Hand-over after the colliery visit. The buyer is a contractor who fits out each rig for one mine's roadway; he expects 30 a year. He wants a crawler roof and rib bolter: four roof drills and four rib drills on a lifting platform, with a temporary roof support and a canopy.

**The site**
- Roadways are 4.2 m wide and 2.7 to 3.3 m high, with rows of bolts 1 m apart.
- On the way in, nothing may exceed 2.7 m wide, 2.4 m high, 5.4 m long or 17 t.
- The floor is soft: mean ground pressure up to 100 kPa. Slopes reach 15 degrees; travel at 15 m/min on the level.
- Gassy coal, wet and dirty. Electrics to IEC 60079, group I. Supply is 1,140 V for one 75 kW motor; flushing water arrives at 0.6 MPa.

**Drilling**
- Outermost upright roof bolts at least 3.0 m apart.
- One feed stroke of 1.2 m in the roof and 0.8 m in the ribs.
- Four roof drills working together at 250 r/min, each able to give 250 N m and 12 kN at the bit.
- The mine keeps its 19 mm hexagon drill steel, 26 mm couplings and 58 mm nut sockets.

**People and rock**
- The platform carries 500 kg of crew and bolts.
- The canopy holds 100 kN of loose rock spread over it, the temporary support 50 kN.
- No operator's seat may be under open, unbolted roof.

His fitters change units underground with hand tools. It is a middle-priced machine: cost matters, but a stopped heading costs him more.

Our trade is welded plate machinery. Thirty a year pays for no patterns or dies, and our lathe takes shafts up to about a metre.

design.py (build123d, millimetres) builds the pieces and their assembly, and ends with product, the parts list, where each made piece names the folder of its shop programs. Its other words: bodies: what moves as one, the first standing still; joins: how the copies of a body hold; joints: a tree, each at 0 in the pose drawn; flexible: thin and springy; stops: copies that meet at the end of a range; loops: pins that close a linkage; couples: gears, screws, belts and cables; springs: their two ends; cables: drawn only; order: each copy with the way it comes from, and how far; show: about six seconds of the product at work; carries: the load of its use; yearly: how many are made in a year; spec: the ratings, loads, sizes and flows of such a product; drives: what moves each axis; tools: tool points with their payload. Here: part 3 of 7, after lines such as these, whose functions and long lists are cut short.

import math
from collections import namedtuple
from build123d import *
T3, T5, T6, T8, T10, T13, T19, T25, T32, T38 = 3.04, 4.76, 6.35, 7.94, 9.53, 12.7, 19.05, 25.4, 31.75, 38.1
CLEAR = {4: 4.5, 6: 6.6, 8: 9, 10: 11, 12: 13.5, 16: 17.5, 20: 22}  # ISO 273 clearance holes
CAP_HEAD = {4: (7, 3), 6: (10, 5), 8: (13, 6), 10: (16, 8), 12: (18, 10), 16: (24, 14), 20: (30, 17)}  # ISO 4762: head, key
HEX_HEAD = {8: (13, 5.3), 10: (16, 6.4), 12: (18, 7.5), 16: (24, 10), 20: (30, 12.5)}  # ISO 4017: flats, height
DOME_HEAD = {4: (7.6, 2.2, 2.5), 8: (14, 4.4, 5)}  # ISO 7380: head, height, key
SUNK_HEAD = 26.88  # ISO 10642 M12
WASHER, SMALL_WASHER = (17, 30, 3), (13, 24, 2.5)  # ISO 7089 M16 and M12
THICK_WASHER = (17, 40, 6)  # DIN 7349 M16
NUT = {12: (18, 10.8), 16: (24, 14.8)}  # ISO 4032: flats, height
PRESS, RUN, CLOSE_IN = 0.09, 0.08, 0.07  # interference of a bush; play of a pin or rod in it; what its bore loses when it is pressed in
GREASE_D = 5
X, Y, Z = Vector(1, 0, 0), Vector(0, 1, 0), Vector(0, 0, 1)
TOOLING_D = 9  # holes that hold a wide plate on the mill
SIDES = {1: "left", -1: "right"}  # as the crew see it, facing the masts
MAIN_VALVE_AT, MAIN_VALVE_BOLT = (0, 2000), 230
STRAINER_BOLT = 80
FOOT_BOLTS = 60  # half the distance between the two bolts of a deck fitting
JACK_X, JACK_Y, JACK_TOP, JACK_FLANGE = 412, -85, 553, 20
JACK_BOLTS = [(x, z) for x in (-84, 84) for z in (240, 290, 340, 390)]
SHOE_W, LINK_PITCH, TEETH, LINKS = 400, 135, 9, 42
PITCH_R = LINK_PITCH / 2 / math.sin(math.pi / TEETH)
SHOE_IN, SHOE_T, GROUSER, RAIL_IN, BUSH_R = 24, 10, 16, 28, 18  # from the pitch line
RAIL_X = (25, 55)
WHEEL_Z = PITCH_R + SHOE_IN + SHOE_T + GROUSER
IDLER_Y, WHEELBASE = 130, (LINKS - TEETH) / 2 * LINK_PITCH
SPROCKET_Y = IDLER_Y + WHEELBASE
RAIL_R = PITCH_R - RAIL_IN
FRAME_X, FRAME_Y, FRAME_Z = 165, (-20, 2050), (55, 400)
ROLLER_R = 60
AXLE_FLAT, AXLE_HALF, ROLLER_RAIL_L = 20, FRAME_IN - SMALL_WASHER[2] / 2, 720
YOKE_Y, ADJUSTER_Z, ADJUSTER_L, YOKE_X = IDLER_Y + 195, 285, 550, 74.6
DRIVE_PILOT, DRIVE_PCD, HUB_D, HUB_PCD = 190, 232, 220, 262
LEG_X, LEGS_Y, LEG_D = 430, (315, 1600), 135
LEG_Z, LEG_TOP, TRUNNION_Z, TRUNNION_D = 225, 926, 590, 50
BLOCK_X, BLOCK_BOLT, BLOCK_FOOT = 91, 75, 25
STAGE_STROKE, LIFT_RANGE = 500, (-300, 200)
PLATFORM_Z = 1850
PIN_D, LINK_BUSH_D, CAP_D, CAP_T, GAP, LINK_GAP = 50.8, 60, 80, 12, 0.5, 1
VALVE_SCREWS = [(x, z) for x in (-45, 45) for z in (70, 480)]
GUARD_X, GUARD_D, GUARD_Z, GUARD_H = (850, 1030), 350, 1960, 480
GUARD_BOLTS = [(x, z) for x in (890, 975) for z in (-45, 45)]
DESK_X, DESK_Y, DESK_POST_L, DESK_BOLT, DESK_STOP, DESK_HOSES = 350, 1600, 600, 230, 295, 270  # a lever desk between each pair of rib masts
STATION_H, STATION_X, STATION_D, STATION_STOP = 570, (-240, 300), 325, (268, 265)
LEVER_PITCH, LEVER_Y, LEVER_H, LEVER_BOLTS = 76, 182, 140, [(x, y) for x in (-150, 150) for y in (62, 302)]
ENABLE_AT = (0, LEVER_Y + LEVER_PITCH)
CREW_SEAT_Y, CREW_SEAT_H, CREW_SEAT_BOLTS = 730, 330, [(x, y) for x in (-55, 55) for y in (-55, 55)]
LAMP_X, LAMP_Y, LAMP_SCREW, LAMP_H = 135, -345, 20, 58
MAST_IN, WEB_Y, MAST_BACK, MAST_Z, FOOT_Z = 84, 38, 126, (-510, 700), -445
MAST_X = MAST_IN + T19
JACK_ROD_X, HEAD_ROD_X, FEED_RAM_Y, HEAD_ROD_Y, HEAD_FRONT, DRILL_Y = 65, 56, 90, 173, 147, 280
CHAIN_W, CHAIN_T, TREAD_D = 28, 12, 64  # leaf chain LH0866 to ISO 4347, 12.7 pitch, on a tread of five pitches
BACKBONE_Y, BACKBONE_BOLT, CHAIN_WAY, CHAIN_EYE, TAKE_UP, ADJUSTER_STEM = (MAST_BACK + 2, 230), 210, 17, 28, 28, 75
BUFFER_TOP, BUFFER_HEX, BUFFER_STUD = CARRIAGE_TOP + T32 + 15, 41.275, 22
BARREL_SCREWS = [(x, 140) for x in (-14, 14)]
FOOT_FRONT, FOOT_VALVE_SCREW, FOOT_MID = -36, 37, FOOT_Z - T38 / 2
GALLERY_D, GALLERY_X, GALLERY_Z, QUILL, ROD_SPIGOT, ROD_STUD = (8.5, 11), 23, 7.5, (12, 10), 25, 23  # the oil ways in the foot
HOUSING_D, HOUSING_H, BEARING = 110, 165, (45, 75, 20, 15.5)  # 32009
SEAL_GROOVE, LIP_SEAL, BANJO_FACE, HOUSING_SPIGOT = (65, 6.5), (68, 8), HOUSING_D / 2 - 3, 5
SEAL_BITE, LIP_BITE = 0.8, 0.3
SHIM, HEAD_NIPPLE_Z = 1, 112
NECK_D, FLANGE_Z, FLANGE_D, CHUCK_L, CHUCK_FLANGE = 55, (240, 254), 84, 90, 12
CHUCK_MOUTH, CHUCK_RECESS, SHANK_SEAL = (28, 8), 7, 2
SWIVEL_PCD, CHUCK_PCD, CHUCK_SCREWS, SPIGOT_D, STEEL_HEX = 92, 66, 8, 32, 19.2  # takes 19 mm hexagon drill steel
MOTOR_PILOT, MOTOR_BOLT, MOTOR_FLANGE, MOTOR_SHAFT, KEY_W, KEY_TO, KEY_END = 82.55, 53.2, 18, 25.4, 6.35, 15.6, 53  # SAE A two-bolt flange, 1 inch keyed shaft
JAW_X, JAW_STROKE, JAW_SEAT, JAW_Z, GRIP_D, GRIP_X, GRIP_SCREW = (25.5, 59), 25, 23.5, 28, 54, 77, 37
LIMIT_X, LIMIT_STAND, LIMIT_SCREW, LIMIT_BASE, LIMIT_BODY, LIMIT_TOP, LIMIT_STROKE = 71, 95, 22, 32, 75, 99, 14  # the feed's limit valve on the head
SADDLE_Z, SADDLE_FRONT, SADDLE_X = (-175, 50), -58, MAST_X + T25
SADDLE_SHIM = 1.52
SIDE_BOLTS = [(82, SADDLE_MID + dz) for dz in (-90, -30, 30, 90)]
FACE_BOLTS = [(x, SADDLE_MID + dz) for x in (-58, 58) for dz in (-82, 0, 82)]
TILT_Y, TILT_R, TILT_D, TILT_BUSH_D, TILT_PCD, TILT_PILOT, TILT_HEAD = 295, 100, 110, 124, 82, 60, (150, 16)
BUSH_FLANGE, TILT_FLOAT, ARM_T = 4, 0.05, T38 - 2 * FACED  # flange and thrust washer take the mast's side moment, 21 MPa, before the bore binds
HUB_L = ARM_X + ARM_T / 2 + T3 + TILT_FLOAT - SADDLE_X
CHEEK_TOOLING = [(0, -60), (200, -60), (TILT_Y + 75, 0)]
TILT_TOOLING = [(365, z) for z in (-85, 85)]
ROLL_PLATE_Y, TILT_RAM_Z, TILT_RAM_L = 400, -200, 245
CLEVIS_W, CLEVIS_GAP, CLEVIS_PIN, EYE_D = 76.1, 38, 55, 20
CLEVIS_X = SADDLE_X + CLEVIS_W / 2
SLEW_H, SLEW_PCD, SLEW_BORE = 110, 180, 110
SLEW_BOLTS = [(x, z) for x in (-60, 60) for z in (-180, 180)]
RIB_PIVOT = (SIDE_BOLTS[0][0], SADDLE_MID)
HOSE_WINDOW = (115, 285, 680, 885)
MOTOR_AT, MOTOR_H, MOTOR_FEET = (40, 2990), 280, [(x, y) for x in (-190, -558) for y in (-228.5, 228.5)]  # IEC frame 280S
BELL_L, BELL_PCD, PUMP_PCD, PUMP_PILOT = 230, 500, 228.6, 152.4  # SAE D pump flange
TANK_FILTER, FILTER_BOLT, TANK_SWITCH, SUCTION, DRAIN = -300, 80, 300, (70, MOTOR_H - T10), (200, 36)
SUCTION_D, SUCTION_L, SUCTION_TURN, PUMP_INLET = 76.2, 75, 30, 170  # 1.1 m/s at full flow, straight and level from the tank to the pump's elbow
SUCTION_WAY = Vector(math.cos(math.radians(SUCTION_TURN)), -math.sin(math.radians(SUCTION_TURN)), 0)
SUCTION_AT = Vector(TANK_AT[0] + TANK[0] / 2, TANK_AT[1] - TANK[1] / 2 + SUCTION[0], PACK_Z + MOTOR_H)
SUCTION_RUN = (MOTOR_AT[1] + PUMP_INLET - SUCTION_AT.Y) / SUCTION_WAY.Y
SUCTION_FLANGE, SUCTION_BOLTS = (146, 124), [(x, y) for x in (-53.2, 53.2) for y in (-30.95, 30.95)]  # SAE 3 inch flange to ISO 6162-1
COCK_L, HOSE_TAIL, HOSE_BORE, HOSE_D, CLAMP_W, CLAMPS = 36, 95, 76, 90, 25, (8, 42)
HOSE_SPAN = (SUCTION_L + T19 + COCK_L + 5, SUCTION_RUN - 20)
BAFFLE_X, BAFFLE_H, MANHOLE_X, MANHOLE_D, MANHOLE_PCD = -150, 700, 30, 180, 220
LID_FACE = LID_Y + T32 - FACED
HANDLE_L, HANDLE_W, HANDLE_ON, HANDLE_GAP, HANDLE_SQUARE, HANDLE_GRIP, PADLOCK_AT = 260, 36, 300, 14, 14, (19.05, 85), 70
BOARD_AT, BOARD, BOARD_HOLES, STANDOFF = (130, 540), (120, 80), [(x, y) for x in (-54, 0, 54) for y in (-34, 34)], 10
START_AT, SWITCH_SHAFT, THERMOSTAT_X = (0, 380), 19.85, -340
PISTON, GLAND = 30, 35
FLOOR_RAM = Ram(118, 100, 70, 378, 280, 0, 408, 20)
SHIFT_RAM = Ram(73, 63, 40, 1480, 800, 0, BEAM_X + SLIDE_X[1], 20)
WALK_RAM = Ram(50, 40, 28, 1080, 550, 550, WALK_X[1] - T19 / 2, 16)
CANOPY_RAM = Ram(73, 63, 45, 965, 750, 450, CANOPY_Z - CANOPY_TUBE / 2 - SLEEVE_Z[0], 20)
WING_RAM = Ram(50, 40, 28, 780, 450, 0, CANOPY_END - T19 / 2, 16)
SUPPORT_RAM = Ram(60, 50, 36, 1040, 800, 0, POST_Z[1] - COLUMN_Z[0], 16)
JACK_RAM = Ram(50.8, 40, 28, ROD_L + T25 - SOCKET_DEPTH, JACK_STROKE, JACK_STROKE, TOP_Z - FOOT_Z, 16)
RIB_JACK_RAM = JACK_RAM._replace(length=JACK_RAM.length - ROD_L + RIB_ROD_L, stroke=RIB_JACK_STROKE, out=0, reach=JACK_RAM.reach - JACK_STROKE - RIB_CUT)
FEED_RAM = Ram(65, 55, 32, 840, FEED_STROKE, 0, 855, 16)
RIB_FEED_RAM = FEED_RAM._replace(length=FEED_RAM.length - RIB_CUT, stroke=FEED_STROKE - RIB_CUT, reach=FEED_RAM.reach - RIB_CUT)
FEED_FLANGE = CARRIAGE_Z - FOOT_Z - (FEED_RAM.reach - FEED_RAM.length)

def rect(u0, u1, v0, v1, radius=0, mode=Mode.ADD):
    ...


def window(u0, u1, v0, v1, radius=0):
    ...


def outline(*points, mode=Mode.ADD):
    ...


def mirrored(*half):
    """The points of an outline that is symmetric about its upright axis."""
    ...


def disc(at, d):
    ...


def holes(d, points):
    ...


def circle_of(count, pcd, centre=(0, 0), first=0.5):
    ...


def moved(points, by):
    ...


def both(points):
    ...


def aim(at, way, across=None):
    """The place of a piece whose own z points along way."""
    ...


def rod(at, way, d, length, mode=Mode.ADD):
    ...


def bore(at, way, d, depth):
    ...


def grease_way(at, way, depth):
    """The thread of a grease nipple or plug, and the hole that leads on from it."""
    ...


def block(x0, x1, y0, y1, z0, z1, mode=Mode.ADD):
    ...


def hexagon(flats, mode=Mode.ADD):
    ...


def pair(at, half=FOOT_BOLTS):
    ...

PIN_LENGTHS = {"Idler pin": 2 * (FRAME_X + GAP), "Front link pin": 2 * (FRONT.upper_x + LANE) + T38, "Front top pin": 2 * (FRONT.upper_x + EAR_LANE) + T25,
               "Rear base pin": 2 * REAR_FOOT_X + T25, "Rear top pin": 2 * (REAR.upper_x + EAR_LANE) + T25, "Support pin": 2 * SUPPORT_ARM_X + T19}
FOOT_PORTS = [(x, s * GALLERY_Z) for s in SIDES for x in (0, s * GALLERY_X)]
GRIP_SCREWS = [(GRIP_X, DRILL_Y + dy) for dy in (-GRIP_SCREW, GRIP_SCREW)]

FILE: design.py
# ================================================================ saddle and tilt joint
CHEEK_FRONT = SADDLE_FRONT + 10


def make_saddle_front():
    with BuildPart() as part:
        with BuildSketch(Plane.XZ):
            rect(-MAST_X - SADDLE_SHIM / 2, MAST_X + SADDLE_SHIM / 2, *SADDLE_Z)
            holes(16, FACE_BOLTS)
        extrude(amount=-T19)
    return part.part


def make_saddle_shim():
    """The saddle is wider than the mast; a shim, picked to suit, fills the gap."""
    with BuildPart() as part:
        with BuildSketch(Plane.YZ):
            rect(WEB_Y, MAST_BACK, *SADDLE_Z, 8)
            holes(CLEAR[20], SIDE_BOLTS)
        extrude(amount=SADDLE_SHIM / 2, both=True)
    return part.part


def make_short_cheek():
    with BuildPart() as part:
        with BuildSketch(Plane.YZ):
            rect(CHEEK_FRONT, MAST_BACK, *SADDLE_Z, 8)
            holes(CLEAR[16], SIDE_BOLTS)
        extrude(amount=T25 / 2, both=True)
    return part.part


TILT_EYE_Y = ROLL_PLATE_Y - CLEVIS_PIN - TILT_RAM_L


def make_long_cheek():
    (low, high), tab = SADDLE_Z, TILT_RAM_Z - 28
    with BuildPart() as part:
        with BuildSketch(Plane.YZ):
            outline((CHEEK_FRONT, low), (20, low), (35, tab), (TILT_EYE_Y - 22, tab), (TILT_EYE_Y - 22, low), (150, low), (TILT_Y + 40, -91), (TILT_Y - 20, 97), (150, high), (CHEEK_FRONT, high))
            disc((TILT_Y, 0), 2 * TILT_R)
            holes(CLEAR[16], SIDE_BOLTS)
            holes(TILT_PILOT, [(TILT_Y, 0)])
            holes(TOOLING_D, CHEEK_TOOLING)
            holes(12, circle_of(8, TILT_PCD, (TILT_Y, 0)))
        extrude(amount=T25 / 2, both=True)
    return part.part


def make_rib_cheek():
    y, z = RIB_PIVOT
    with BuildPart() as part:
        with BuildSketch(Plane.YZ):
            outline((CHEEK_FRONT, SADDLE_Z[0]), (y - 90, z - 205), (y + 90, z - 205), (y + 90, z + 205), (y - 90, z + 205), (CHEEK_FRONT, SADDLE_Z[1]))
            holes(CLEAR[16], SIDE_BOLTS[1:3] + moved(SLEW_BOLTS, RIB_PIVOT))
        extrude(amount=T25 / 2, both=True)
    return part.part


def make_saddle_face():
    with BuildPart() as part:
        with BuildSketch(Plane.XZ):
            rect(-MAST_X, MAST_X, *SADDLE_Z, 10)
            holes(CLEAR[16], FACE_BOLTS)
        extrude(amount=T13)
    return part.part


def make_saddle_rib():
    with BuildPart() as part:
        with BuildSketch():
            outline(*mirrored((MAST_X - 5, 0), (MAST_X - 5, -8), (MAST_X - 25, -24)))
        extrude(amount=T13 / 2, both=True)
    return part.part


def make_tilt_hub():
    r, pilot, (head, t) = TILT_D / 2, TILT_PILOT / 2 - 0.03, TILT_HEAD
    with BuildPart() as part:
        with BuildSketch(Plane.XZ):
            outline((20, -6), (pilot - 1, -6), (pilot, -5), (pilot, 0), (r - 1, 0), (r, 1), (r, HUB_L), (head / 2, HUB_L), (head / 2, HUB_L + t - 3), (head / 2 - 3, HUB_L + t), (22, HUB_L + t), (20, HUB_L + t - 2))
        revolve(axis=Axis.Z)
        for x, y in circle_of(8, TILT_PCD):
            bore((x, y, 0), Z, CLEAR[12], HUB_L + t)
    return part.part


def make_tilt_bush():
    a, b, end = (TILT_D + RUN + CLOSE_IN) / 2, (TILT_BUSH_D + PRESS) / 2, BUSH_FLANGE + ARM_T - GAP
    with BuildPart() as part:
        with BuildSketch(Plane.XZ):
            outline((a + 1, 0), (TILT_HEAD[0] / 2, 0), (TILT_HEAD[0] / 2, BUSH_FLANGE), (b, BUSH_FLANGE), (b, end - 1), (b - 1, end), (a + 1, end), (a, end - 1), (a, 1))
        revolve(axis=Axis.Z)
        bore((0, 0, BUSH_FLANGE + ARM_T / 2), -X, GREASE_D, TILT_BUSH_D)
    return part.part


def make_thrust_washer():
    with BuildPart() as part:
        with BuildSketch():
            Circle(TILT_HEAD[0] / 2)
            holes(TILT_D + GAP, [(0, 0)])
        extrude(amount=T3)
    return part.part


def make_tilt_arm():
    with BuildPart() as part:
        with BuildSketch(Plane.YZ):
            outline((ROLL_PLATE_Y, -125), (ROLL_PLATE_Y, 125), (TILT_Y - 23, 97), (TILT_Y - 23, -97))
            disc((TILT_Y, 0), 2 * TILT_R)
            holes(TILT_BUSH_D, [(TILT_Y, 0)])
            holes(TOOLING_D, TILT_TOOLING)
        extrude(amount=ARM_T / 2, both=True)
        grease_way((0, TILT_Y - TILT_R, 0), Y, TILT_R)
    return part.part


def make_roll_plate():
    edge = CLEVIS_X + CLEVIS_W / 2 + 8
    with BuildPart() as part:
        with BuildSketch(Plane.XZ):
            outline((-25, 117), (110, 137), (edge, 137), (edge, TILT_RAM_Z - 30), (110, TILT_RAM_Z - 30), (-70, -97))
            Circle(120)
            holes(SLEW_BORE, [(0, 0)])
            holes(CLEAR[16], circle_of(8, SLEW_PCD))
        extrude(amount=T25 / 2, both=True)
    return part.part


def make_clevis():
    with BuildPart() as part:
        with BuildSketch():
            rect(-CLEVIS_W / 2, CLEVIS_W / 2, 0, CLEVIS_PIN + 22)
            window(-CLEVIS_GAP / 2, CLEVIS_GAP / 2, 25, 200, 5)
        extrude(amount=T38 / 2, both=True)
        bore((-CLEVIS_W / 2, CLEVIS_PIN, 0), X, EYE_D, CLEVIS_W)
    return part.part


# ================================================================ bought units, to their catalogue outlines
def ram_barrel(ram, anchored=True):
    """A cylinder's barrel: its base on z = 0, its rod toward +z."""
    with BuildPart() as part:
        rod((0, 0, 0), Z, ram.barrel, ram.length)
        bore((0, 0, ram.length - GLAND), -Z, ram.bore, ram.stroke + PISTON)
        bore((0, 0, ram.length), -Z, ram.rod + 0.1, GLAND)
        if anchored:
            bore((0, 0, 0), Z, ram.thread, 2 * ram.thread)
    return part.part


def ram_rod(ram, ported=False):
    """A ported rod ends in a sealed spigot, whose two grooves open into the ways inside it, and a stud."""
    crown = ram.length - GLAND - ram.stroke + ram.out
    with BuildPart() as part:
        rod((0, 0, crown), -Z, ram.bore - 0.1, PISTON)
        rod((0, 0, crown), Z, ram.rod, ram.reach - crown)
        if ported:
            rod((0, 0, ram.reach), Z, ROD_SPIGOT - 0.04, T38 - GAP)
            for s in SIDES:
                level = ram.reach + T38 / 2 + s * GALLERY_Z
                bore((0, 0, level - 4), Z, ROD_SPIGOT, 8)
                rod((0, 0, level - 4), Z, 20, 8)
            rod((0, 0, ram.reach), Z, ram.thread, T38 + ROD_STUD)
            for s in SIDES:
                bore((s * 5, 0, ram.reach + T38 / 2 + s * GALLERY_Z), s * X, 7, ROD_SPIGOT)
                bore((s * 5, 0, ram.reach), Z, 7, T38 / 2 + s * GALLERY_Z + 2)
        else:
            bore((0, 0, ram.reach), -Z, ram.thread, 2 * ram.thread)
    return part.part


JACK_VALVE_Z = (110, 210)


def make_floor_jack_barrel():
    with BuildPart() as part:
        add(ram_barrel(FLOOR_RAM, anchored=False))
        block(-102, 102, JACK_Y, JACK_Y + JACK_FLANGE, JACK_TOP - 415, JACK_TOP - 215)
        block(-30, 30, JACK_Y, -51, JACK_TOP - 415, JACK_TOP - 215)
        block(-68, -51, -20, 20, 90, 230)
        for x, z in JACK_BOLTS:
            bore((x, JACK_Y, JACK_TOP - z), Y, CLEAR[16], JACK_FLANGE)
        for z in JACK_VALVE_Z:
            bore((-68, 0, z), X, 8, 14)
    return part.part


def make_floor_jack_rod():
    return ram_rod(FLOOR_RAM)


def make_jack_foot():
    """Drawn level. The load goes through its hexagon and spherical seat; the stud only holds it."""
    with BuildPart() as part:
        with BuildSketch(Plane.XZ):
            outline((0, -6), (28, -6), (28, -28), (36, -28), (36, -22), (60, -22), (66, -36), (160, -52), (170, -56), (170, -66), (168, -68), (0, -68))
        revolve(axis=Axis.Z)
        with BuildSketch():
            hexagon(60)
        extrude(amount=-12)
        rod((0, 0, -10), Z, FLOOR_RAM.thread, 45)
    return part.part


def make_jack_valve():
    with BuildPart() as part:
        block(-103, -68, -25, 30, 95, 225)
        fillet(part.edges().filter_by(Axis.X), 12)
        for z in JACK_VALVE_Z:
            bore((-103, 0, z), X, CLEAR[8], 35)
    return part.part


STAGE_D, STAGE_TOP, STAGE_BORES, LEG_PORT = 95, 1480, (115, 80), 265
LEG_RODS = (70, 45)  # the front legs are pushed; the rear ones are pulled, and hang on the oil round their rods
LEG_GLAND, LEG_PISTONS = 70, (85, 120)  # long guides: the legs take the platform's fore-and-aft load


def make_leg_barrel():
    with BuildPart() as part:
        rod((0, 0, LEG_Z), Z, LEG_D, LEG_TOP - LEG_Z)
        rod((-BLOCK_X - T38 / 2, 0, TRUNNION_Z), X, TRUNNION_D, 2 * BLOCK_X + T38)
        rod((GAP + T38 / 2 - BLOCK_X, 0, TRUNNION_Z), X, 76, 2 * (BLOCK_X - GAP) - T38)
        bore((0, 0, LEG_TOP - LEG_GLAND), -Z, STAGE_BORES[0], STAGE_STROKE + LEG_PISTONS[0])
        bore((0, 0, LEG_TOP), -Z, STAGE_D + 0.1, LEG_GLAND)
        bore((-LEG_D, 0, LEG_PORT), X, 36, 2 * LEG_D)
        bore((0, 0, LEG_PORT), Z, 80, 20)
    return part.part


def leg_stage(rod_d):
    with BuildPart() as part:
        rod((0, 0, LEG_TOP - LEG_GLAND), -Z, STAGE_BORES[0] - 0.1, LEG_PISTONS[0])
        rod((0, 0, LEG_TOP - LEG_GLAND), Z, STAGE_D, STAGE_TOP - LEG_TOP + LEG_GLAND)
        bore((0, 0, STAGE_TOP - LEG_GLAND), -Z, STAGE_BORES[1], LIFT_RANGE[1] - LIFT_RANGE[0] + LEG_PISTONS[1])
        bore((0, 0, STAGE_TOP), -Z, rod_d + 0.1, LEG_GLAND)
    return part.part


def leg_rod(d):
    crown = STAGE_TOP - LEG_GLAND - LIFT_RANGE[1]
    with BuildPart() as part:
        rod((0, 0, crown), -Z, STAGE_BORES[1] - 0.1, LEG_PISTONS[1])
        rod((0, 0, crown), Z, d, PLATFORM_Z - crown)
        rod((0, 0, PLATFORM_Z), -Z, 110, 60)
        bore((0, 0, PLATFORM_Z), -Z, 20, 40)
    return part.part


def make_leg_stage():
    return leg_stage(LEG_RODS[0])


def make_leg_rod():
    return leg_rod(LEG_RODS[0])


def make_rear_leg_barrel():
    return make_leg_barrel()


def make_rear_leg_stage():
    return leg_stage(LEG_RODS[1])


def make_rear_leg_rod():
    return leg_rod(LEG_RODS[1])


def make_shift_barrel():
    return ram_barrel(SHIFT_RAM)


def make_shift_rod():
    return ram_rod(SHIFT_RAM)


def make_walkway_barrel():
    return ram_barrel(WALK_RAM)


def make_walkway_rod():
    return ram_rod(WALK_RAM)


def make_canopy_barrel():
    return ram_barrel(CANOPY_RAM)


def make_canopy_rod():
    return ram_rod(CANOPY_RAM)


def make_wing_barrel():
    return ram_barrel(WING_RAM)


def make_wing_rod():
    return ram_rod(WING_RAM)


def make_support_barrel():
    return ram_barrel(SUPPORT_RAM)


def make_support_rod():
    return ram_rod(SUPPORT_RAM)


def make_top_jack_barrel():
    return ram_barrel(JACK_RAM)


def make_top_jack_rod():
    return ram_rod(JACK_RAM, ported=True)


def make_rib_jack_barrel():
    return ram_barrel(RIB_JACK_RAM)


def make_rib_jack_rod():
    return ram_rod(RIB_JACK_RAM, ported=True)


def feed_barrel(ram):
    with BuildPart() as part:
        add(ram_barrel(ram, anchored=False))
        block(-33, 33, -60, 33, ram.length - FEED_FLANGE, ram.length)
        rod((0, 0, 0), -Z, ram.thread, BUFFER_STUD)
        bore((0, 0, ram.length), -Z, ram.rod + 0.1, FEED_FLANGE)
        for x, y in BARREL_SCREWS:
            bore((x, FEED_RAM_Y - y, ram.length), -Z, CLEAR[10], FEED_FLANGE)
    return part.part


def make_feed_barrel():
    return feed_barrel(FEED_RAM)


def make_feed_rod():
    return ram_rod(FEED_RAM, ported=True)


def make_rib_feed_barrel():
    return feed_barrel(RIB_FEED_RAM)


def make_rib_feed_rod():
    return ram_rod(RIB_FEED_RAM, ported=True)


TILT_STROKE, TILT_BARREL = 40, (32, 170)  # to each side of the middle

def make_tilt_barrel():
    z0, z1 = TILT_BARREL
    with BuildPart() as part:
        rod((1 - CLEVIS_GAP / 2, 0, 0), X, 42, CLEVIS_GAP - 2)
        block(-14, 14, -14, 14, 0, z0)
        rod((0, 0, z0), Z, 62, z1 - z0)
        block(-22, 22, -66, -27, 65, 140)
        bore((-CLEVIS_GAP, 0, 0), X, EYE_D + 0.04, 2 * CLEVIS_GAP)
        bore((0, 0, z1 - 20), -Z, 50, 2 * TILT_STROKE + 25)
        bore((0, 0, z1), -Z, 28.1, 20)
    return part.part


def make_tilt_rod():
    crown = TILT_BARREL[1] - 20 - TILT_STROKE
    with BuildPart() as part:
        rod((0, 0, crown), -Z, 49.9, 25)
        rod((0, 0, crown), Z, 28, TILT_RAM_L - crown)
        rod((1 - CLEVIS_GAP / 2, 0, TILT_RAM_L), X, 42, CLEVIS_GAP - 2)
        bore((-CLEVIS_GAP, 0, TILT_RAM_L), X, EYE_D + 0.04, 2 * CLEVIS_GAP)
    return part.part


JAW_PISTON, JAW_BORE, GRIP_PAD, GRIP_ENDS = (98, 113), 40, 12, (61, 125)


def make_jaw_cylinder():
    with BuildPart() as part:
        rod((GRIP_ENDS[0], 0, -JAW_Z), X, GRIP_D, GRIP_ENDS[1] - GRIP_ENDS[0])
        block(63, 96, -47, 47, -GRIP_PAD, 0)
        bore((JAW_PISTON[1], 0, -JAW_Z), -X, JAW_BORE, JAW_PISTON[1] - JAW_PISTON[0] + JAW_STROKE)
        block(GRIP_ENDS[0], 75, -11.05, 11.05, -JAW_Z - 9.05, 9.05 - JAW_Z, Mode.SUBTRACT)
        for x, y in GRIP_SCREWS:
            bore((x, y - DRILL_Y, 0), -Z, CLEAR[10], GRIP_PAD)
    return part.part


def make_jaw_piston():
    with BuildPart() as part:
        rod((JAW_PISTON[0], 0, -JAW_Z), X, JAW_BORE - 0.1, JAW_PISTON[1] - JAW_PISTON[0])
        block(JAW_X[1], JAW_PISTON[0], -11, 11, -JAW_Z - 9, 9 - JAW_Z)
        rod((JAW_X[1], 0, -JAW_Z), -X, 10, 12)
    return part.part


def make_limit_valve():
    """Lies in the line that extends the feed. A jaw cylinder meets its plunger with the chuck 23 under the jaws and has shut it at 15, wherever the jack stands; its check valve lets the feed back."""
    with BuildPart() as part:
        block(-12, 12, -LIMIT_SCREW - 10, LIMIT_SCREW + 10, 0, LIMIT_BASE)
        block(-12, 12, -12, 12, LIMIT_BASE, LIMIT_BODY)
        bore((0, 0, LIMIT_BODY), -Z, 10.06, 20)
        bore((0, 0, LIMIT_BODY - 20), -Z, 14.06, 15 + LIMIT_STROKE)
        for s in SIDES:
            bore((0, s * LIMIT_SCREW, 0), Z, CLEAR[8], LIMIT_BASE)
    return part.part


def make_limit_plunger():
    with BuildPart() as part:
        rod((0, 0, LIMIT_BODY - 20), -Z, 14, 15)
        rod((0, 0, LIMIT_BODY - 20), Z, 10, LIMIT_TOP - LIMIT_BODY + 20)
        rod((0, 0, LIMIT_TOP), -Z, 18, 6)
    return part.part


def make_drill_motor():
    with BuildPart() as part:
        with BuildSketch():
            outline(*mirrored((30, -46), (66, -12), (66, 12), (30, 46)))
            holes(CLEAR[12], both([(MOTOR_BOLT, 0)]))
        extrude(amount=-MOTOR_FLANGE)
        rod((0, 0, 6), -Z, MOTOR_PILOT, 6)
        rod((0, 0, -MOTOR_FLANGE), -Z, 84, 155)
        block(-28, 28, 20, 50, -90, -30)
        bore((0, 0, 6), -Z, 35.05, 106)
        bore((0, 0, -100), -Z, 62.1, 45.1)
    return part.part


def make_drill_motor_shaft():
    with BuildPart() as part:
        rod((0, 0, -145), Z, 62, 44.95)
        rod((0, 0, -145), Z, 35, 151)
        rod((0, 0, 6), Z, MOTOR_SHAFT, 44)
        block(0, KEY_TO - 0.3, 0.02 - KEY_W / 2, KEY_W / 2 - 0.02, 14, 48)
    return part.part


def make_bearing_cone():
    with BuildPart() as part:
        with BuildSketch(Plane.XZ):
            outline((BEARING[0] / 2, 0), (28, 0), (32, BEARING[2]), (BEARING[0] / 2, BEARING[2]))
        revolve(axis=Axis.Z)
    return part.part


def make_bearing_cup():
    with BuildPart() as part:
        with BuildSketch(Plane.XZ):
            outline((28.05, 0), (BEARING[1] / 2, 0), (BEARING[1] / 2, BEARING[3]), (31.15, BEARING[3]))
        revolve(axis=Axis.Z)
    return part.part


def circlip(groove, outside, t):
    with BuildPart() as part:
        with BuildSketch():
            Circle(outside / 2)
            Circle(groove / 2, mode=Mode.SUBTRACT)
            window(0, outside, -2, 2)
        extrude(amount=t)
    return part.part


def make_pin_clip():
    return circlip(19, 24.2, 1.2)


def make_spindle_clip():
    return circlip(42.5, 52, 1.75)


def make_bearing_shim():
    with BuildPart() as part:
        with BuildSketch():
            Circle(55 / 2)
            holes(BEARING[0] + 0.1, [(0, 0)])
        extrude(amount=SHIM)
    return part.part


def plain_ring(inside, outside, t):
    with BuildPart() as part:
        with BuildSketch():
            Circle(outside / 2)
            holes(inside, [(0, 0)])
        extrude(amount=t)
    return part.part


def make_washer():
    return plain_ring(*WASHER)


def make_foot_washer():
    return plain_ring(*THICK_WASHER)


def make_roller_shim():
    return plain_ring(*SMALL_WASHER)


def make_shank_seal():
    return plain_ring(9, SPIGOT_D - 0.2, SHANK_SEAL)


def nut(d):
    with BuildPart() as part:
        with BuildSketch():
            hexagon(NUT[d][0])
            holes(d, [(0, 0)])
        extrude(amount=NUT[d][1])
    return part.part


def make_gallery_plug():
    with BuildPart() as part:
        rod((0, 0, 0), -Z, 8, 8)
        with BuildSketch():
            hexagon(4)
        extrude(amount=-4, mode=Mode.SUBTRACT)
    return part.part


def anchor_bolt(length):
    """Its comb is pinned to the chain's end link."""
    with BuildPart() as part:
        block(-CHAIN_W / 2, CHAIN_W / 2, -CHAIN_T / 2, CHAIN_T / 2, 0, CHAIN_EYE)
        rod((0, 0, 0), -Z, 12, length)
        for x in (-8.4, 0, 8.4):
            block(x - 2.2, x + 2.2, -CHAIN_T, CHAIN_T, CHAIN_EYE - 14, CHAIN_EYE, Mode.SUBTRACT)
        bore((-CHAIN_W / 2, 0, CHAIN_EYE - 6), X, 5.1, CHAIN_W)
    return part.part


def make_chain_eye():
    return anchor_bolt(25)


def make_chain_adjuster():
    return anchor_bolt(ADJUSTER_STEM)


SHEAVE_RACE = 36


def make_sheave():
    half, tread, groove = CLEVIS_GAP / 2 - 1, TREAD_D / 2, CHAIN_W / 2 + 0.5
    with BuildPart() as part:
        with BuildSketch(Plane.XZ):
            side = [(SHEAVE_RACE / 2 + 0.05, groove), (21.05, groove), (21.05, half), (tread + 3, half), (tread + 4, half - 1), (tread + 4, groove), (tread, groove)]
            outline(*side, *((r, -z) for r, z in side[::-1]))
        revolve(axis=Axis.Z)
    return part.part


def make_sheave_ring():
    half, shoulder = CLEVIS_GAP / 2 - 0.2, CHAIN_W / 2 + 0.55
    with BuildPart() as part:
        with BuildSketch(Plane.XZ):
            side = [(EYE_D / 2, half), (21, half), (21, shoulder), (SHEAVE_RACE / 2, shoulder)]
            outline(*side, *((r, -z) for r, z in side[::-1]))
        revolve(axis=Axis.Z)
    return part.part


def make_water_banjo():
    with BuildPart() as part:
        rod((0, 0, 0), Z, 21, 17)
        with BuildSketch(Plane.XY.offset(17)):
            hexagon(19)
        extrude(amount=6)
        rod((0, 0, 0), -Z, 14, 10)
        bore((0, 0, -10), Z, 7, 24)
        bore((-11, 0, 10), X, 7, 22)
    return part.part


def screw_in(flats, height, thread, length):
    """A hexagon on a threaded stem."""
    with BuildPart() as part:
        with BuildSketch():
            hexagon(flats)
        extrude(amount=height)
        rod((0, 0, 0), -Z, thread, length)
    return part.part


def make_grease_nipple():
    return screw_in(9, 3, 8, 8)


def make_drain_plug():
    return screw_in(22, 9, 16, 16)


def make_earth_terminal():
    return screw_in(13, 20, 8, 12)


def make_sight_glass():
    return screw_in(41, 10, 32, 18)


def make_stopping_plug():
    return screw_in(41, 8, 32, 18)


def lipped_ring(outside, width, bite):
    """A seal on the spindle's neck, which spreads its free lip by bite; its hollow side faces +z."""
    a, b = NECK_D / 2, outside / 2
    with BuildPart() as part:
        with BuildSketch(Plane.XZ):
            outline((a + 0.5, 0), (b, 0), (b, width), (b - 1.5, width), (b - 2, 3), (a + 2, 3), (a + 1, width), (a - bite, width), (a - bite, width - 1))
        revolve(axis=Axis.Z)
    return part.part


def make_swivel_seal():
    return lipped_ring(SEAL_GROOVE[0], SEAL_GROOVE[1] - GAP, SEAL_BITE)


def make_lip_seal():
    return lipped_ring(*LIP_SEAL, LIP_BITE)


SLEW_FLANGE, WORM_X = 22, -150


def make_slew_housing():
    with BuildPart() as part:
        with BuildSketch(Plane.XZ):
            rect(-85, 85, -203, 203, 20)
            holes(16, SLEW_BOLTS)
        extrude(amount=SLEW_FLANGE)
        rod((0, 0, 0), -Y, 266, 88)
        rod((WORM_X + 5, -45, -100), Z, 76, 200)
        rod((WORM_X + 5, -45, -100), -Z, 84, 175)
        block(55, 110, -80, -35, 90, 145)  # two cam valves, set to the joint's range, shut the motor's oil off
        bore((0, -25, 0), -Y, 220.1, 70)
        bore((0, -39.95, 0), -Y, 240.1, 30.1)
        bore((0, 0, 0), -Y, SLEW_BORE, 30)
    return part.part


def make_left_slew_housing():
    housing = make_slew_housing()
    with BuildPart() as part:
        mirror(housing, about=Plane.YZ)
    return part.part


def make_slew_ring():
    with BuildPart() as part:
        rod((0, -25.05, 0), -Y, 220, SLEW_H - 25.05)
        rod((0, -40, 0), -Y, 240, 30)
        bore((0, 0, 0), -Y, SLEW_BORE, SLEW_H)
        for x, z in circle_of(8, SLEW_PCD):
            bore((x, -SLEW_H, z), Y, 16, 30)
    return part.part


def track_pin(link):
    """The point of the pitch line so many links on from under the sprocket."""
    bend, run = TEETH / 2, (LINKS - TEETH) / 2
    back, link = divmod(link, LINKS / 2)
    wheel = Pos(0, IDLER_Y if back else SPROCKET_Y, WHEEL_Z) * Rot(180 * (1 + back) + 360 / TEETH * min(link, bend), 0, 0)
    return (wheel * Pos(0, -LINK_PITCH * min(max(link - bend, 0), run), PITCH_R)).position


def make_track_chain():
    top, pins = SHOE_IN + SHOE_T, [track_pin(k) for k in range(LINKS)]
    with BuildPart() as shoe:
        with BuildSketch(Plane.YZ):
            rect(-LINK_PITCH / 2 + 2, LINK_PITCH / 2 - 2, SHOE_IN, top)
            for y in (-48, 0, 48):
                outline((y - 12, top), (y + 12, top), (y + 7, top + GROUSER), (y - 7, top + GROUSER))
        extrude(amount=SHOE_W / 2, both=True)
        for x, y in [(-120, -48), (120, -48), (-45, 0), (45, 0), (-120, 48), (120, 48)]:
            block(x - 16, x + 16, y - 15, y + 15, top, top + GROUSER, Mode.SUBTRACT)
    with BuildPart() as part:
        for s in SIDES:
            with BuildSketch(Plane.YZ.offset(s * sum(RAIL_X) / 2)):
                outline(*[(pin.Y, pin.Z) for k, pin in enumerate(pins) if (pin - pins[k - 1]).get_angle(pins[(k + 1) % LINKS] - pin) > 1])
                offset(amount=SHOE_IN + 2)
                with Locations((IDLER_Y + WHEELBASE / 2, WHEEL_Z)):
                    SlotCenterToCenter(WHEELBASE, 2 * RAIL_R, mode=Mode.SUBTRACT)
            extrude(amount=(RAIL_X[1] - RAIL_X[0]) / 2, both=True)
        with Locations(*[aim((a + b) / 2, (b - a).cross(X).normalized(), X) for a, b in zip(pins, pins[1:] + pins[:1])]):
            add(shoe.part)
        with Locations(*[aim(pin, X) for pin in pins]):
            Cylinder(BUSH_R, 2 * RAIL_X[1] + 10)
    return part.part


HUB_FACE = FRAME_X - T38 - T38 / 2  # from the drive plate to the sprocket


def make_travel_motor():
    with BuildPart() as part:
        with BuildSketch(Plane.XZ):
            outline((0, -165), (70, -165), (70, -110), (88, -110), (88, -26), (DRIVE_PILOT / 2 - 0.05, -26), (DRIVE_PILOT / 2 - 0.05, 0), (134, 0), (134, 24), (75, 24), (75, 150), (90, 150), (90, 250), (0, 250))
        revolve(axis=Axis.Z)
        for x, y in circle_of(8, DRIVE_PCD):
            bore((x, y, 0), Z, 16, 24)
    return part.part


def make_travel_hub():
    r = HUB_D / 2 - 0.05
    with BuildPart() as part:
        with BuildSketch(Plane.XZ):
            outline((75.05, 26), (r, 26), (r, HUB_FACE - 24), (150, HUB_FACE - 24), (150, HUB_FACE), (r, HUB_FACE), (r, 285), (r - 12, 298), (0, 298), (0, 250.1), (90.1, 250.1), (90.1, 149.9), (75.05, 149.9))
        revolve(axis=Axis.Z)
        for x, y in circle_of(TEETH, HUB_PCD):
            bore((x, y, HUB_FACE), -Z, 16, 24)
    return part.part


IDLER_RACE, IDLER_COLLAR = 76, (110, 42)


def make_idler():
    half, rim, (collar, shoulder) = RAIL_X[1] - 1, RAIL_R, IDLER_COLLAR
    with BuildPart() as part:
        with BuildSketch(Plane.XZ):
            side = [(IDLER_RACE / 2 + 0.05, shoulder), (collar / 2 + 0.05, shoulder), (collar / 2 + 0.05, half), (68, half), (75, 22), (rim - 32, 22), (rim - 25, half), (rim - 2, half), (rim, half - 2), (rim, 22), (rim + 8, 19)]
            outline(*side, *((r, -z) for r, z in side[::-1]))
        revolve(axis=Axis.Z)
    return part.part


def make_idler_sleeve():
    half, (collar, shoulder) = YOKE_X - T38 / 2 - 0.25, IDLER_COLLAR
    with BuildPart() as part:
        with BuildSketch(Plane.XZ):
            side = [(PIN_D / 2 + 0.02, half), (collar / 2, half), (collar / 2, shoulder + 0.05), (IDLER_RACE / 2, shoulder + 0.05)]
            outline(*side, *((r, -z) for r, z in side[::-1]))
        revolve(axis=Axis.Z)
    return part.part


def make_roller_axle():
    with BuildPart() as part:
        with BuildSketch(Plane.XZ):
            side = [(6, AXLE_HALF - 30), (6, AXLE_HALF), (26, AXLE_HALF), (29, 100), (29, 78.1), (22.5, 78.1)]
            outline((0, AXLE_HALF - 30), *side, *((r, -z) for r, z in side[::-1]), (0, 30 - AXLE_HALF))
        revolve(axis=Axis.Z)
        for s in SIDES:
            block(-30, 30, AXLE_FLAT, 30, s * (AXLE_HALF - 25), s * AXLE_HALF, Mode.SUBTRACT)
    return part.part


def make_roller_shell():
    with BuildPart() as part:
        with BuildSketch(Plane.XZ):
            side = [(22.55, 78), (ROLLER_R + 10, 78), (ROLLER_R + 10, 68), (ROLLER_R, 64)]
            outline(*side, *((r, -z) for r, z in side[::-1]))
        revolve(axis=Axis.Z)
    return part.part


def make_track_adjuster():
    with BuildPart() as part:
        with BuildSketch(Plane.XZ):
            outline((0, 0), (75, 0), (75, 25), (43, 25), (43, 355), (75, 355), (75, 380), (46, 380), (46, ADJUSTER_L), (0, ADJUSTER_L))
            for k in range(7):
                disc((58, 40 + 50 * k), 34)
        revolve(axis=Axis.Z)
        rod((-60, 0, 450), X, 16, 120)
        bore((0, 0, 0), Z, 20, 40)
        bore((0, 0, ADJUSTER_L), -Z, 20, 40)
    return part.part


def make_main_motor():
    with BuildPart() as part:
        with BuildSketch(Plane.YZ.offset(-70)):
            disc((0, MOTOR_H), 470)
            with Locations((0, MOTOR_H)):
                with PolarLocations(240, 24):
                    Rectangle(30, 8)
        extrude(amount=-640)
        rod((0, 0, MOTOR_H), -X, 550, 24)
        rod((-24, 0, MOTOR_H), -X, 400, 46)
        rod((-710, 0, MOTOR_H), -X, 510, 200)
        block(-480, -200, -130, 130, MOTOR_H + 200, MOTOR_H + 430)
        block(-620, -130, -265, 265, 0, 35)
        block(-620, -130, -150, 150, 35, 110)
        bore((0, 0, MOTOR_H), -X, 80.1, 800)
        bore((-139.9, 0, MOTOR_H), -X, 281, 500.2)
        bore((THERMOSTAT_X, 0, MOTOR_H + 430), -Z, 16, 20)
        for x, y in MOTOR_FEET:
            bore((x, y, 0), Z, 24, 35)
        for y, z in circle_of(8, BELL_PCD, (0, MOTOR_H)):
            bore((0, y, z), -X, 16, 24)
    return part.part


def make_main_rotor():
    with BuildPart() as part:
        rod((0, 0, MOTOR_H), -X, 80, 790)
        rod((-140, 0, MOTOR_H), -X, 280, 500)
        rod((0, 0, MOTOR_H), X, 75, 140)
        block(15, 135, -10, 10, MOTOR_H, MOTOR_H + 42)
    return part.part


def make_coupling():
    with BuildPart() as part:
        rod((30, 0, MOTOR_H), X, 160, 185)
        bore((30, 0, MOTOR_H), X, 75, 110)
        block(30, 140, -10, 10, MOTOR_H, MOTOR_H + 42.3, Mode.SUBTRACT)
        bore((215, 0, MOTOR_H), -X, 44.45, 65)
        block(150, 215, -5.55, 5.55, MOTOR_H, MOTOR_H + 27.3, Mode.SUBTRACT)
    return part.part


def make_bell_housing():
    with BuildPart() as part:
        with BuildSketch(Plane.XZ):
            outline((190, 0), (275, 0), (275, 22), (205, 22), (140, BELL_L), (PUMP_PILOT / 2, BELL_L), (PUMP_PILOT / 2, BELL_L - 12), (95, BELL_L - 12), (95, BELL_L - 30), (130, BELL_L - 30))
        revolve(axis=Axis.Z)
        for x, y in circle_of(8, BELL_PCD):
            bore((x, y, 0), Z, CLEAR[16], 22)
        for x, y in circle_of(4, PUMP_PCD):
            bore((x, y, BELL_L), -Z, 20, 30)
    return part.part


def hose_tail():
    """Two clamps press the hose on behind its three barbs."""
    r = SUCTION_D / 2
    barbs = [p for z in (HOSE_TAIL - 20, HOSE_TAIL - 13, HOSE_TAIL - 6) for p in ((r - 1.5, z), (r, z), (r, z + 1))]
    with BuildPart() as part:
        with BuildSketch(Plane.XZ):
            outline((r - T6, 0), (r, 0), (r, HOSE_TAIL - 23), *barbs, (r - 2, HOSE_TAIL), (r - T6, HOSE_TAIL))
        revolve(axis=Axis.Z)
    return part.part


def make_suction_valve():
    tail, top = hose_tail(), SUCTION_FLANGE[1] / 2
    with BuildPart() as part:
        with BuildSketch():
            RectangleRounded(*SUCTION_FLANGE, 20)
            holes(SUCTION_D - 2 * T6, [(0, 0)])
            holes(CLEAR[16], SUCTION_BOLTS)
        extrude(amount=COCK_L)
        with Locations((0, 0, COCK_L)):
            add(tail)
        block(-3, 3, -34, 34, 2, COCK_L - 2)
        rod((0, top, COCK_L / 2), Y, 28, 30)
        block(-11, 11, top + 30, top + 38, 0, 100)
    return part.part


def make_suction_hose():
    """It is pushed tight over both barbed tails before its clamps are drawn up."""
    return plain_ring(HOSE_BORE, HOSE_D, HOSE_SPAN[1] - HOSE_SPAN[0])


def make_hose_clamp():
    with BuildPart() as part:
        rod((0, 0, 0), Z, HOSE_D + 3, CLAMP_W)
        block(-18, 18, 0, HOSE_D / 2 + 15, 0, CLAMP_W)
        rod((-24, HOSE_D / 2 + 8, CLAMP_W / 2), X, 8, 52)
        bore((0, 0, 0), Z, HOSE_D, CLAMP_W)
    return part.part


def make_pump():
    tail = hose_tail()
    with BuildPart() as part:
        with BuildSketch():
            rect(-102, 102, -102, 102, 18)
            holes(CLEAR[20], circle_of(4, PUMP_PCD))
        extrude(amount=24)
        rod((0, 0, 0), -Z, PUMP_PILOT - 0.05, 10)
        rod((0, 0, 24), Z, 186, 290)
        block(-45, 45, -45, 130, 200, 310)
        block(-120, 120, -45, 45, 230, 314)
        block(120, 215, -45, 45, 225, 314)
        elbow, way = Vector(PUMP_INLET, 0, SUCTION_AT.X + SUCTION_RUN * SUCTION_WAY.X - MOTOR_AT[0] - BELL_L), -Vector(SUCTION_WAY.Y, 0, SUCTION_WAY.X)
        rod(elbow, Z, SUCTION_D, 50)
        with Locations(elbow):
            Sphere(42, rotation=(90, 0, 0))
        with Locations(aim(elbow + way * 15, way, Y)):
            add(tail)
        bore((0, 0, -10), Z, 50.1, 280)
        bore((0, 0, 99.9), Z, 141, 130.2)
    return part.part


def make_pump_shaft():
    with BuildPart() as part:
        rod((0, 0, -80), Z, 44.45, 70)
        rod((0, 0, -10), Z, 50, 270)
        rod((0, 0, 100), Z, 140, 130)
        block(-5.55, 5.55, 0, 27, -78, -20)
    return part.part


def foot(half=FOOT_BOLTS, width=80):
    """The cast foot of a deck fitting."""
    block(-half - 20, half + 20, -width / 2, width / 2, 0, CAP_T)
    for x, y in pair((0, 0), half):
        bore((x, y, 0), Z, CLEAR[12], CAP_T)


def make_oil_cooler():
    with BuildPart() as part:
        foot()
        block(-30, 30, -30, 30, CAP_T, 420)
        rod((-260, 0, 500), X, 190, 480)
    return part.part


def make_booster_pump():
    with BuildPart() as part:
        foot()
        block(-30, 30, -35, 35, CAP_T, 50)
        rod((0, -110, 115), Y, 150, 65)
        rod((0, -45, 115), Y, 84, 190)
        block(-25, 25, -30, 30, 50, 80)
        rod((0, -80, 180), Z, 40, 45)
    return part.part


def make_water_strainer():
    with BuildPart() as part:
        foot(STRAINER_BOLT)
        block(-30, 30, -30, 30, CAP_T, 60)
        with BuildSketch(Plane.YZ):
            outline((-150, 110), (-150, 140), (-125, 165), (115, 165), (140, 140), (140, 110))
        revolve(axis=Axis((0, 0, 110), Y))
    return part.part


def make_return_filter():
    with BuildPart() as part:
        foot(FILTER_BOLT, 110)
        rod((0, 0, 0), Z, 124, 95)
        rod((0, 0, 0), -Z, 100, 420)
    return part.part


def make_cleaning_cover():
    with BuildPart() as part:
        with BuildSketch():
            Circle(MANHOLE_PCD / 2 + 15)
            holes(CLEAR[10], circle_of(6, MANHOLE_PCD))
        extrude(amount=T10)
    return part.part


def make_oil_switch():
    with BuildPart() as part:
        rod((0, 0, 0), Z, 50, 60)
        rod((0, 0, 0), -Z, 16, 16)
        rod((0, 0, 0), -Z, 10, 400)
    return part.part


def make_thermostat():
    with BuildPart() as part:
        with BuildSketch():
            hexagon(27)
        extrude(amount=10)
        rod((0, 0, 10), Z, 26, 50)
        rod((0, 0, 0), -Z, 16, 16)
    return part.part


def make_stop_button():
    with BuildPart() as part:
        with BuildSketch(Plane.XZ):
            outline((0, -16), (8, -16), (8, 0), (22, 0), (22, 26), (10, 26), (10, 34), (20, 34), (20, 42), (12, 47), (0, 48))
        revolve(axis=Axis.Z)
    return part.part


def make_start_button():
    with BuildPart() as part:
        with BuildSketch(Plane.XZ):
            outline((0, -43), (6, -43), (6, -31), (8, -31), (8, 0), (16, 0), (16, 12), (11, 12), (11, 16), (0, 17))
        revolve(axis=Axis.Z)
    return part.part


def make_lamp():
    """Its pad lies on z = 0, its glass faces -y."""
    with BuildPart() as part:
        with BuildSketch(Plane.XY.offset(LAMP_H)):
            outline((0, -48), (30, -45), (40, -38), (47, -38), (47, -22), (42, -22), (42, 30), (28, 48), (0, 48))
        revolve(axis=Axis((0, 0, LAMP_H), Y))
        block(-32, 32, -14, 14, 0, 34)
        for x, y in pair((0, 0), LAMP_SCREW):
            bore((x, y, 0), Z, 8, 16)
    return part.part


def make_methane_sensor():
    with BuildPart() as part:
        block(-45, 45, -22, 22, 0, 80)
        rod((0, 0, 80), Z, 30, 30)
        for x, y in pair((0, 0), LAMP_SCREW):
            bore((x, y, 0), Z, 8, 16)
    return part.part


def make_valve_bank():
    with BuildPart() as part:
        block(-65, 65, T3, 100, 50, 500)
        for k in range(7):
            z = 110 + 56 * k
            block(-85, 85, 25, 125, z - 22, z + 22)
            for x in (-45, 45):
                rod((x, 125, z), Y, 34, 30)
        for x, z in VALVE_SCREWS:
            bore((x, T3, z), Y, 8, 20)
    return part.part


def make_lever_unit():
    """Fourteen levers, with 50 between their knobs; the enable valve takes the middle of the nearest row."""
    grid = [(LEVER_PITCH * i, LEVER_Y + LEVER_PITCH * k) for i in range(-2, 3) for k in (-1, 0, 1)]
    with BuildPart() as part:
        with BuildSketch():
            rect(-180, 180, LEVER_Y - 133, LEVER_Y + 133, 10)
            holes(CLEAR[10], LEVER_BOLTS)
        extrude(amount=8)
        block(-180, 180, LEVER_Y - 102, LEVER_Y + 102, 8, 48)
        block(-42, 42, ENABLE_AT[1] - 42, STATION_D, 0, 48, Mode.SUBTRACT)
        for x, y in grid:
            if (x, y) != ENABLE_AT:
                rod((x, y, 48), Z, 10, LEVER_H - 48)
                rod((x, y, LEVER_H), -Z, 26, 35)
    return part.part


def make_enable_valve():
    with BuildPart() as part:
        with BuildSketch(Plane.XZ):
            outline((0, -12), (8, -12), (8, 0), (24, 0), (24, 75), (9, 75), (9, 88), (26, 88), (26, 96), (16, 102), (0, 104))
        revolve(axis=Axis.Z)
    return part.part


def make_crew_seat():
    with BuildPart() as part:
        with BuildSketch():
            RectangleRounded(150, 150, 15)
            holes(CLEAR[10], CREW_SEAT_BOLTS)
        extrude(amount=10)
        rod((0, 0, 10), Z, 76, CREW_SEAT_H - 70)
        with BuildSketch(Plane.XY.offset(CREW_SEAT_H)):
            RectangleRounded(400, 340, 50)
        extrude(amount=-60)
        with BuildSketch(Plane.XZ.offset(-170)):
            rect(-150, 150, CREW_SEAT_H - 50, CREW_SEAT_H + 200, 40)
        extrude(amount=45)
    return part.part


def make_main_valve():
    with BuildPart() as part:
        foot(MAIN_VALVE_BOLT, 150)
        block(-200, 200, -75, 75, CAP_T, 170)
        for k in range(7):
            block(-186 + 54 * k, -138 + 54 * k, -50, 50, 170, 215)
    return part.part


RIB_VALVE_X = sum(x for x, _ in GUARD_BOLTS) / len(GUARD_BOLTS)


def make_rib_valve_bank():
    with BuildPart() as part:
        block(-68, 68, 15, GUARD_D - T3, -170, 130)
        for k in range(6):
            block(-45, 45, 28 + 48 * k, 68 + 48 * k, 130, 175)
        for x, z in GUARD_BOLTS:
            bore((x - RIB_VALVE_X, GUARD_D - T3, z), -Y, 12, 24)
    return part.part


def make_pilot_valve():
    with BuildPart() as part:
        foot(DESK_BOLT, 90)
        block(-205, 205, -45, 45, CAP_T, 90)
        for k in range(6):
            rod((70 * k - 175, 0, 90), Z, 10, 110)
            rod((70 * k - 175, 0, 200), Z, 26, 40)
    return part.part


def make_foot_valve():
    """Four sealed quills take its oil into the mast's foot."""
    with BuildPart() as part:
        block(-45, 45, -32, 0, -28, 72)
        for x, z in ((-24, 47), (24, 47), (0, -11)):
            with BuildSketch(Plane.XZ.offset(32)):
                with Locations((x, z)):
                    hexagon(22)
            extrude(amount=14)
        for x, z in FOOT_PORTS:
            rod((x, 0, z), Y, QUILL[0] - 0.04, QUILL[1] - 2)
            bore((x, QUILL[1], z), -Y, 7, 25)
        for x in (-FOOT_VALVE_SCREW, FOOT_VALVE_SCREW):
            bore((x, 0, 0), -Y, CLEAR[8], 32)
    return part.part


def switchgear(width, height, depth):
    """A unit on the starter's back wall, on a mounting strip."""
    with BuildPart() as part:
        block(-FOOT_BOLTS - 12, FOOT_BOLTS + 12, 0, 8, -height / 2, height / 2)
        block(-width / 2, width / 2, 8, depth, -height / 2, height / 2)
        for x in (-28, 0, 28):
            rod((x, depth - 30, -height / 2 - 14), Z, 14, height + 28)
        for x, z in pair((0, 0)):
            bore((x, 0, z), Y, CLEAR[8], 8)
    return part.part


SHAFT_END = LID_FACE - T25 + HANDLE_GAP + 9


def make_isolator():
    with BuildPart() as part:
        add(switchgear(96, 140, 150))
        bore((0, 150, 0), -Y, SWITCH_SHAFT + 0.1, 60)
        bore((0, 110, 0), -Y, 40.1, 20.1)
    return part.part


def make_isolator_shaft():
    with BuildPart() as part:
        rod((0, 109.95, 0), -Y, 40, 20)
        rod((0, 100, 0), Y, SWITCH_SHAFT, SHAFT_END - 109)
        with BuildSketch(Plane.XZ.offset(-SHAFT_END)):
            Rectangle(HANDLE_SQUARE, HANDLE_SQUARE, rotation=HANDLE_ON)
        extrude(amount=9)
        bore((0, SHAFT_END, 0), -Y, 8, 18)
    return part.part


def make_fuse_base():
    return switchgear(96, 140, 150)


def make_handle_washer():
    return plain_ring(8.4, 24, 2)


def make_contactor():
    return switchgear(100, 240, 170)


def make_transformer():
    return switchgear(100, 170, 160)


def make_barrier():
    return switchgear(100, 80, 70)


def gland_for(cable):
    with BuildPart() as part:
        with BuildSketch():
            hexagon(41)
        extrude(amount=14)
        rod((0, 0, 14), Z, 38, 22)
        rod((0, 0, 0), -Z, 32, 18)
        bore((0, 0, -18), Z, cable, 54)
    return part.part


def make_power_gland():
    return gland_for(24)


def make_line_bushing():
    return gland_for(20)


def make_control_gland():
    return gland_for(12)


def make_sensor_gland():
    return gland_for(8)


def make_hose_grip():
    return gland_for(18)


def make_supply_socket():
    with BuildPart() as part:
        foot()
        block(-30, 30, -35, 35, CAP_T, 40)
        rod((0, -110, 70), Y, 90, 220)
        bore((0, 110, 70), -Y, 70, 50)
    return part.part


def make_edge_guard():
    x0, x1, z0, z1 = HOSE_WINDOW
    with BuildPart() as part:
        with BuildSketch(Plane.XZ):
            rect(x0 - 3, x1 + 3, z0 - 3, z1 + 3, 15)
            window(x0 + 4, x1 - 4, z0 + 4, z1 - 4, 8)
        extrude(amount=T5 / 2 + 3, both=True)
        with BuildSketch(Plane.XZ):
            rect(x0 - 10, x1 + 10, z0 - 10, z1 + 10)
            window(*HOSE_WINDOW, 12)
        extrude(amount=T5 / 2, both=True, mode=Mode.SUBTRACT)
    return part.part


def make_standoff():
    with BuildPart() as part:
        with BuildSketch():
            hexagon(7)
        extrude(amount=STANDOFF)
        rod((0, 0, 0), -Z, 4, 7)
        bore((0, 0, STANDOFF), -Z, 4, 8)
    return part.part


def shank(d, length):
    with BuildPart() as part:
        rod((0, 0, 0), -Z, d, length)
        chamfer(part.edges().sort_by(Axis.Z)[0], 0.5)
    return part.part


def cap_screw(d, length):
    head, key = CAP_HEAD[d]
    with BuildPart() as part:
        rod((0, 0, 0), Z, head, d)
        with BuildSketch(Plane.XY.offset(d)):
            hexagon(key)
        extrude(amount=-0.55 * d, mode=Mode.SUBTRACT)
        add(shank(d, length))
    return part.part


def hex_bolt(d, length):
    flats, height = HEX_HEAD[d]
    with BuildPart() as part:
        with BuildSketch():
            hexagon(flats)
        extrude(amount=height)
        add(shank(d, length))
    return part.part


def button_screw(d, length):
    head, height, key = DOME_HEAD[d]
    with BuildPart() as part:
        with BuildSketch(Plane.XZ):
            outline((0, 0), (head / 2, 0), (head / 2, 0.15 * height), (0.38 * head, 0.65 * height), (0.22 * head, height), (0, height))
        revolve(axis=Axis.Z)
        with BuildSketch(Plane.XY.offset(height)):
            hexagon(key * 0.95)
        extrude(amount=-0.6 * height, mode=Mode.SUBTRACT)
        add(shank(d, length))
    return part.part


def sunk_screw(d, length):
    with BuildPart() as part:
        with BuildSketch(Plane.XZ):
            outline((0, 0), (SUNK_HEAD / 2, 0), (d / 2, (d - SUNK_HEAD) / 2), (d / 2, 1 - length), (d / 2 - 1, -length), (0, -length))
        revolve(axis=Axis.Z)
        with BuildSketch():
            hexagon(8)
        extrude(amount=-5, mode=Mode.SUBTRACT)
    return part.part


# ================================================================ how it goes together
places, bodies = {}, {"frame": []}
joins, joints, stops, springs, loops, couples, drives, tools, cables = [], [], [], [], [], [], [], [], []


def xyz(v):
    return [round(c, 3) for c in v]


class Bench:
    """A sub-assembly: where its own coordinates lie in the rig, the body that its pieces belong to, and its steps in order."""

    def __init__(self, name, frame=Location(), body="frame"):
        self.name, self.frame, self.body, self.steps = name, frame, body, []

    def aside(self, name, frame=Location(), body=None):
        return Bench(f"{self.name} {name}".strip(), self.frame * frame, body or self.body)

    def point(self, p):
        return xyz((self.frame * Pos(Vector(p))).position)

    def way(self, v):
        return xyz((self.frame * Pos(Vector(v))).position - self.frame.position)

    def place(self, piece, at, body=None):
        places.setdefault(piece, []).append(self.frame * (at if isinstance(at, Location) else Pos(Vector(at))))
        copy = f"{piece}-{len(places[piece])}"
        bodies.setdefault(body or self.body, []).append(copy)
        return copy

    def step(self, copies, way, travel, then=()):
        """They come in straight from that way; then: the moves that lead further out of a cramped place."""
        self.steps.append({"put": copies, "path": [self.way(move) for move in (way * travel, *then)]} if then else {"put": copies, "from": self.way(way), "travel": travel})

    def put(self, piece, at=(0, 0, 0), way=Z, travel=60, body=None, then=(), **fixed):
        """One copy comes in from that way; weld=[...], press=[...] or snap=[...] names what it is joined to."""
        copy = self.place(piece, at, body)
        self.step([copy], way, travel, then)
        joins.extend([copy, other, kind] for kind, others in fixed.items() for other in others)
        return copy

    def unit(self, parts, at, way, travel):
        """The parts of one bought unit, each with its body, go in together."""
        copies = [self.place(piece, at, body) for piece, body in parts.items()]
        self.step(copies, way, travel)
        return copies

    def screws(self, kind, points, way, body=None, then=()):
        self.step([self.place(kind, aim(p, way), body) for p in points], way, int(kind.rpartition("x")[2]) + 2, then)

    def fit(self, other, way=Z, travel=100, then=()):
        self.steps.append({"group": other.name, "steps": other.steps})
        self.step(["@" + other.name], way, travel, then)

    def joint(self, name, kind, on, at, axis, span=None, moves=None):
        joints.append({"name": name, "type": kind, "on": on, "moves": moves or name, "at": self.point(at), "axis": self.way(axis), **({"range": list(span)} if span else {})})

    def slide(self, name, on, at, axis, span, between):
        """A slide that ends where those two copies meet."""
        self.joint(name, "slide", on, at, axis, span)
        stops.extend({"joint": name, "at": end, "between": between} for end in span)

    def ram(self, name, on, at, axis, ram, by, mpa, speed, count=1):
        self.slide(name, on, at, axis, (-ram.out, ram.stroke - ram.out), by)
        push(name, by, ram.bore, mpa, speed, count)

    def nipple(self, at, way):
        self.put("Grease nipple", aim(at, way), way, 10)

    def pin(self, piece, at, body=None, way=X, then=()):
        """A link pin, with a cap and a bolt at each end."""
        half, middle = PIN_LENGTHS[piece] / 2, Vector(0, *at)
        cap, t = ("Idler cap", T13) if piece == "Idler pin" else ("Pin cap", CAP_T)
        self.put(piece, aim(middle - way * half, way), way, 2 * half + 10, body)
        for s in SIDES:
            self.put(cap, aim(middle + way * (s * half), s * way), s * way, 20, body, then)
            self.screws("Hex bolt M16x35", [middle + way * (s * (half + t))], s * way, body)

    def clevis_pin(self, at, s, body=None):
        head = Vector(at) + X * (s * CLEVIS_W / 2)
        pin = self.put("Clevis pin", aim(head, -s * X), s * X, CLEVIS_W + 10, body)
        self.put("Pin clip", aim(head - X * (s * (CLEVIS_W + 0.6)), -s * X), -s * X, 7, body, snap=[pin])

    def tilt_ram(self, name, on, moves, at, s):
        """The short cylinder under a tilting joint, from its rear eye forward."""
        tip = Vector(at) - Y * TILT_RAM_L
        by = self.unit({"Tilt barrel": f"{name} barrel", "Tilt rod": f"{name} rod"}, aim(at, -Y), -Z, 90)
        self.clevis_pin(at, s, on)
        self.clevis_pin(tip, s, moves)
        self.joint(f"{name} barrel", "hinge", on, at, X, (-15, 15))
        self.joint(f"{name} rod", "slide", f"{name} barrel", at, -Y, (-TILT_STROKE, TILT_STROKE))
        loops.append({"between": [f"{name} rod", moves], "at": self.point(tip), "axis": self.way(X)})
        return by


def drive(joint, by, rated, speed, peak, brake=True):
    # Only the tracks have a true brake: a cylinder is held by its holding valve or closed-centre spool, a worm locks itself
    drives.append({"joint": joint, "by": by, "rated": rated, "peak": peak, "speed": speed, "brake": brake})


def push(joint, by, bore_d, mpa, speed, count=1):
    """Cylinders of that bore, whose circuit's relief valve is set to mpa: the seals take 5 %, and they work at four fifths of it."""
    peak = 0.95 * count * mpa * math.pi * bore_d ** 2 / 4
    drive(joint, by, int(round(0.8 * peak, -2)), speed, int(round(peak, -2)))


def on_z(points, z):
    return [(x, y, z) for x, y in points]


def on_y(points, y):
    return [(x, y, z) for x, z in points]


def on_x(points, x):
    return [(x, y, z) for y, z in points]


def turned(s, axis=Z):
    """The other hand of a piece: half a turn about that axis."""
    return Rot(*(axis * (0 if s > 0 else 180)))


rig = Bench("")
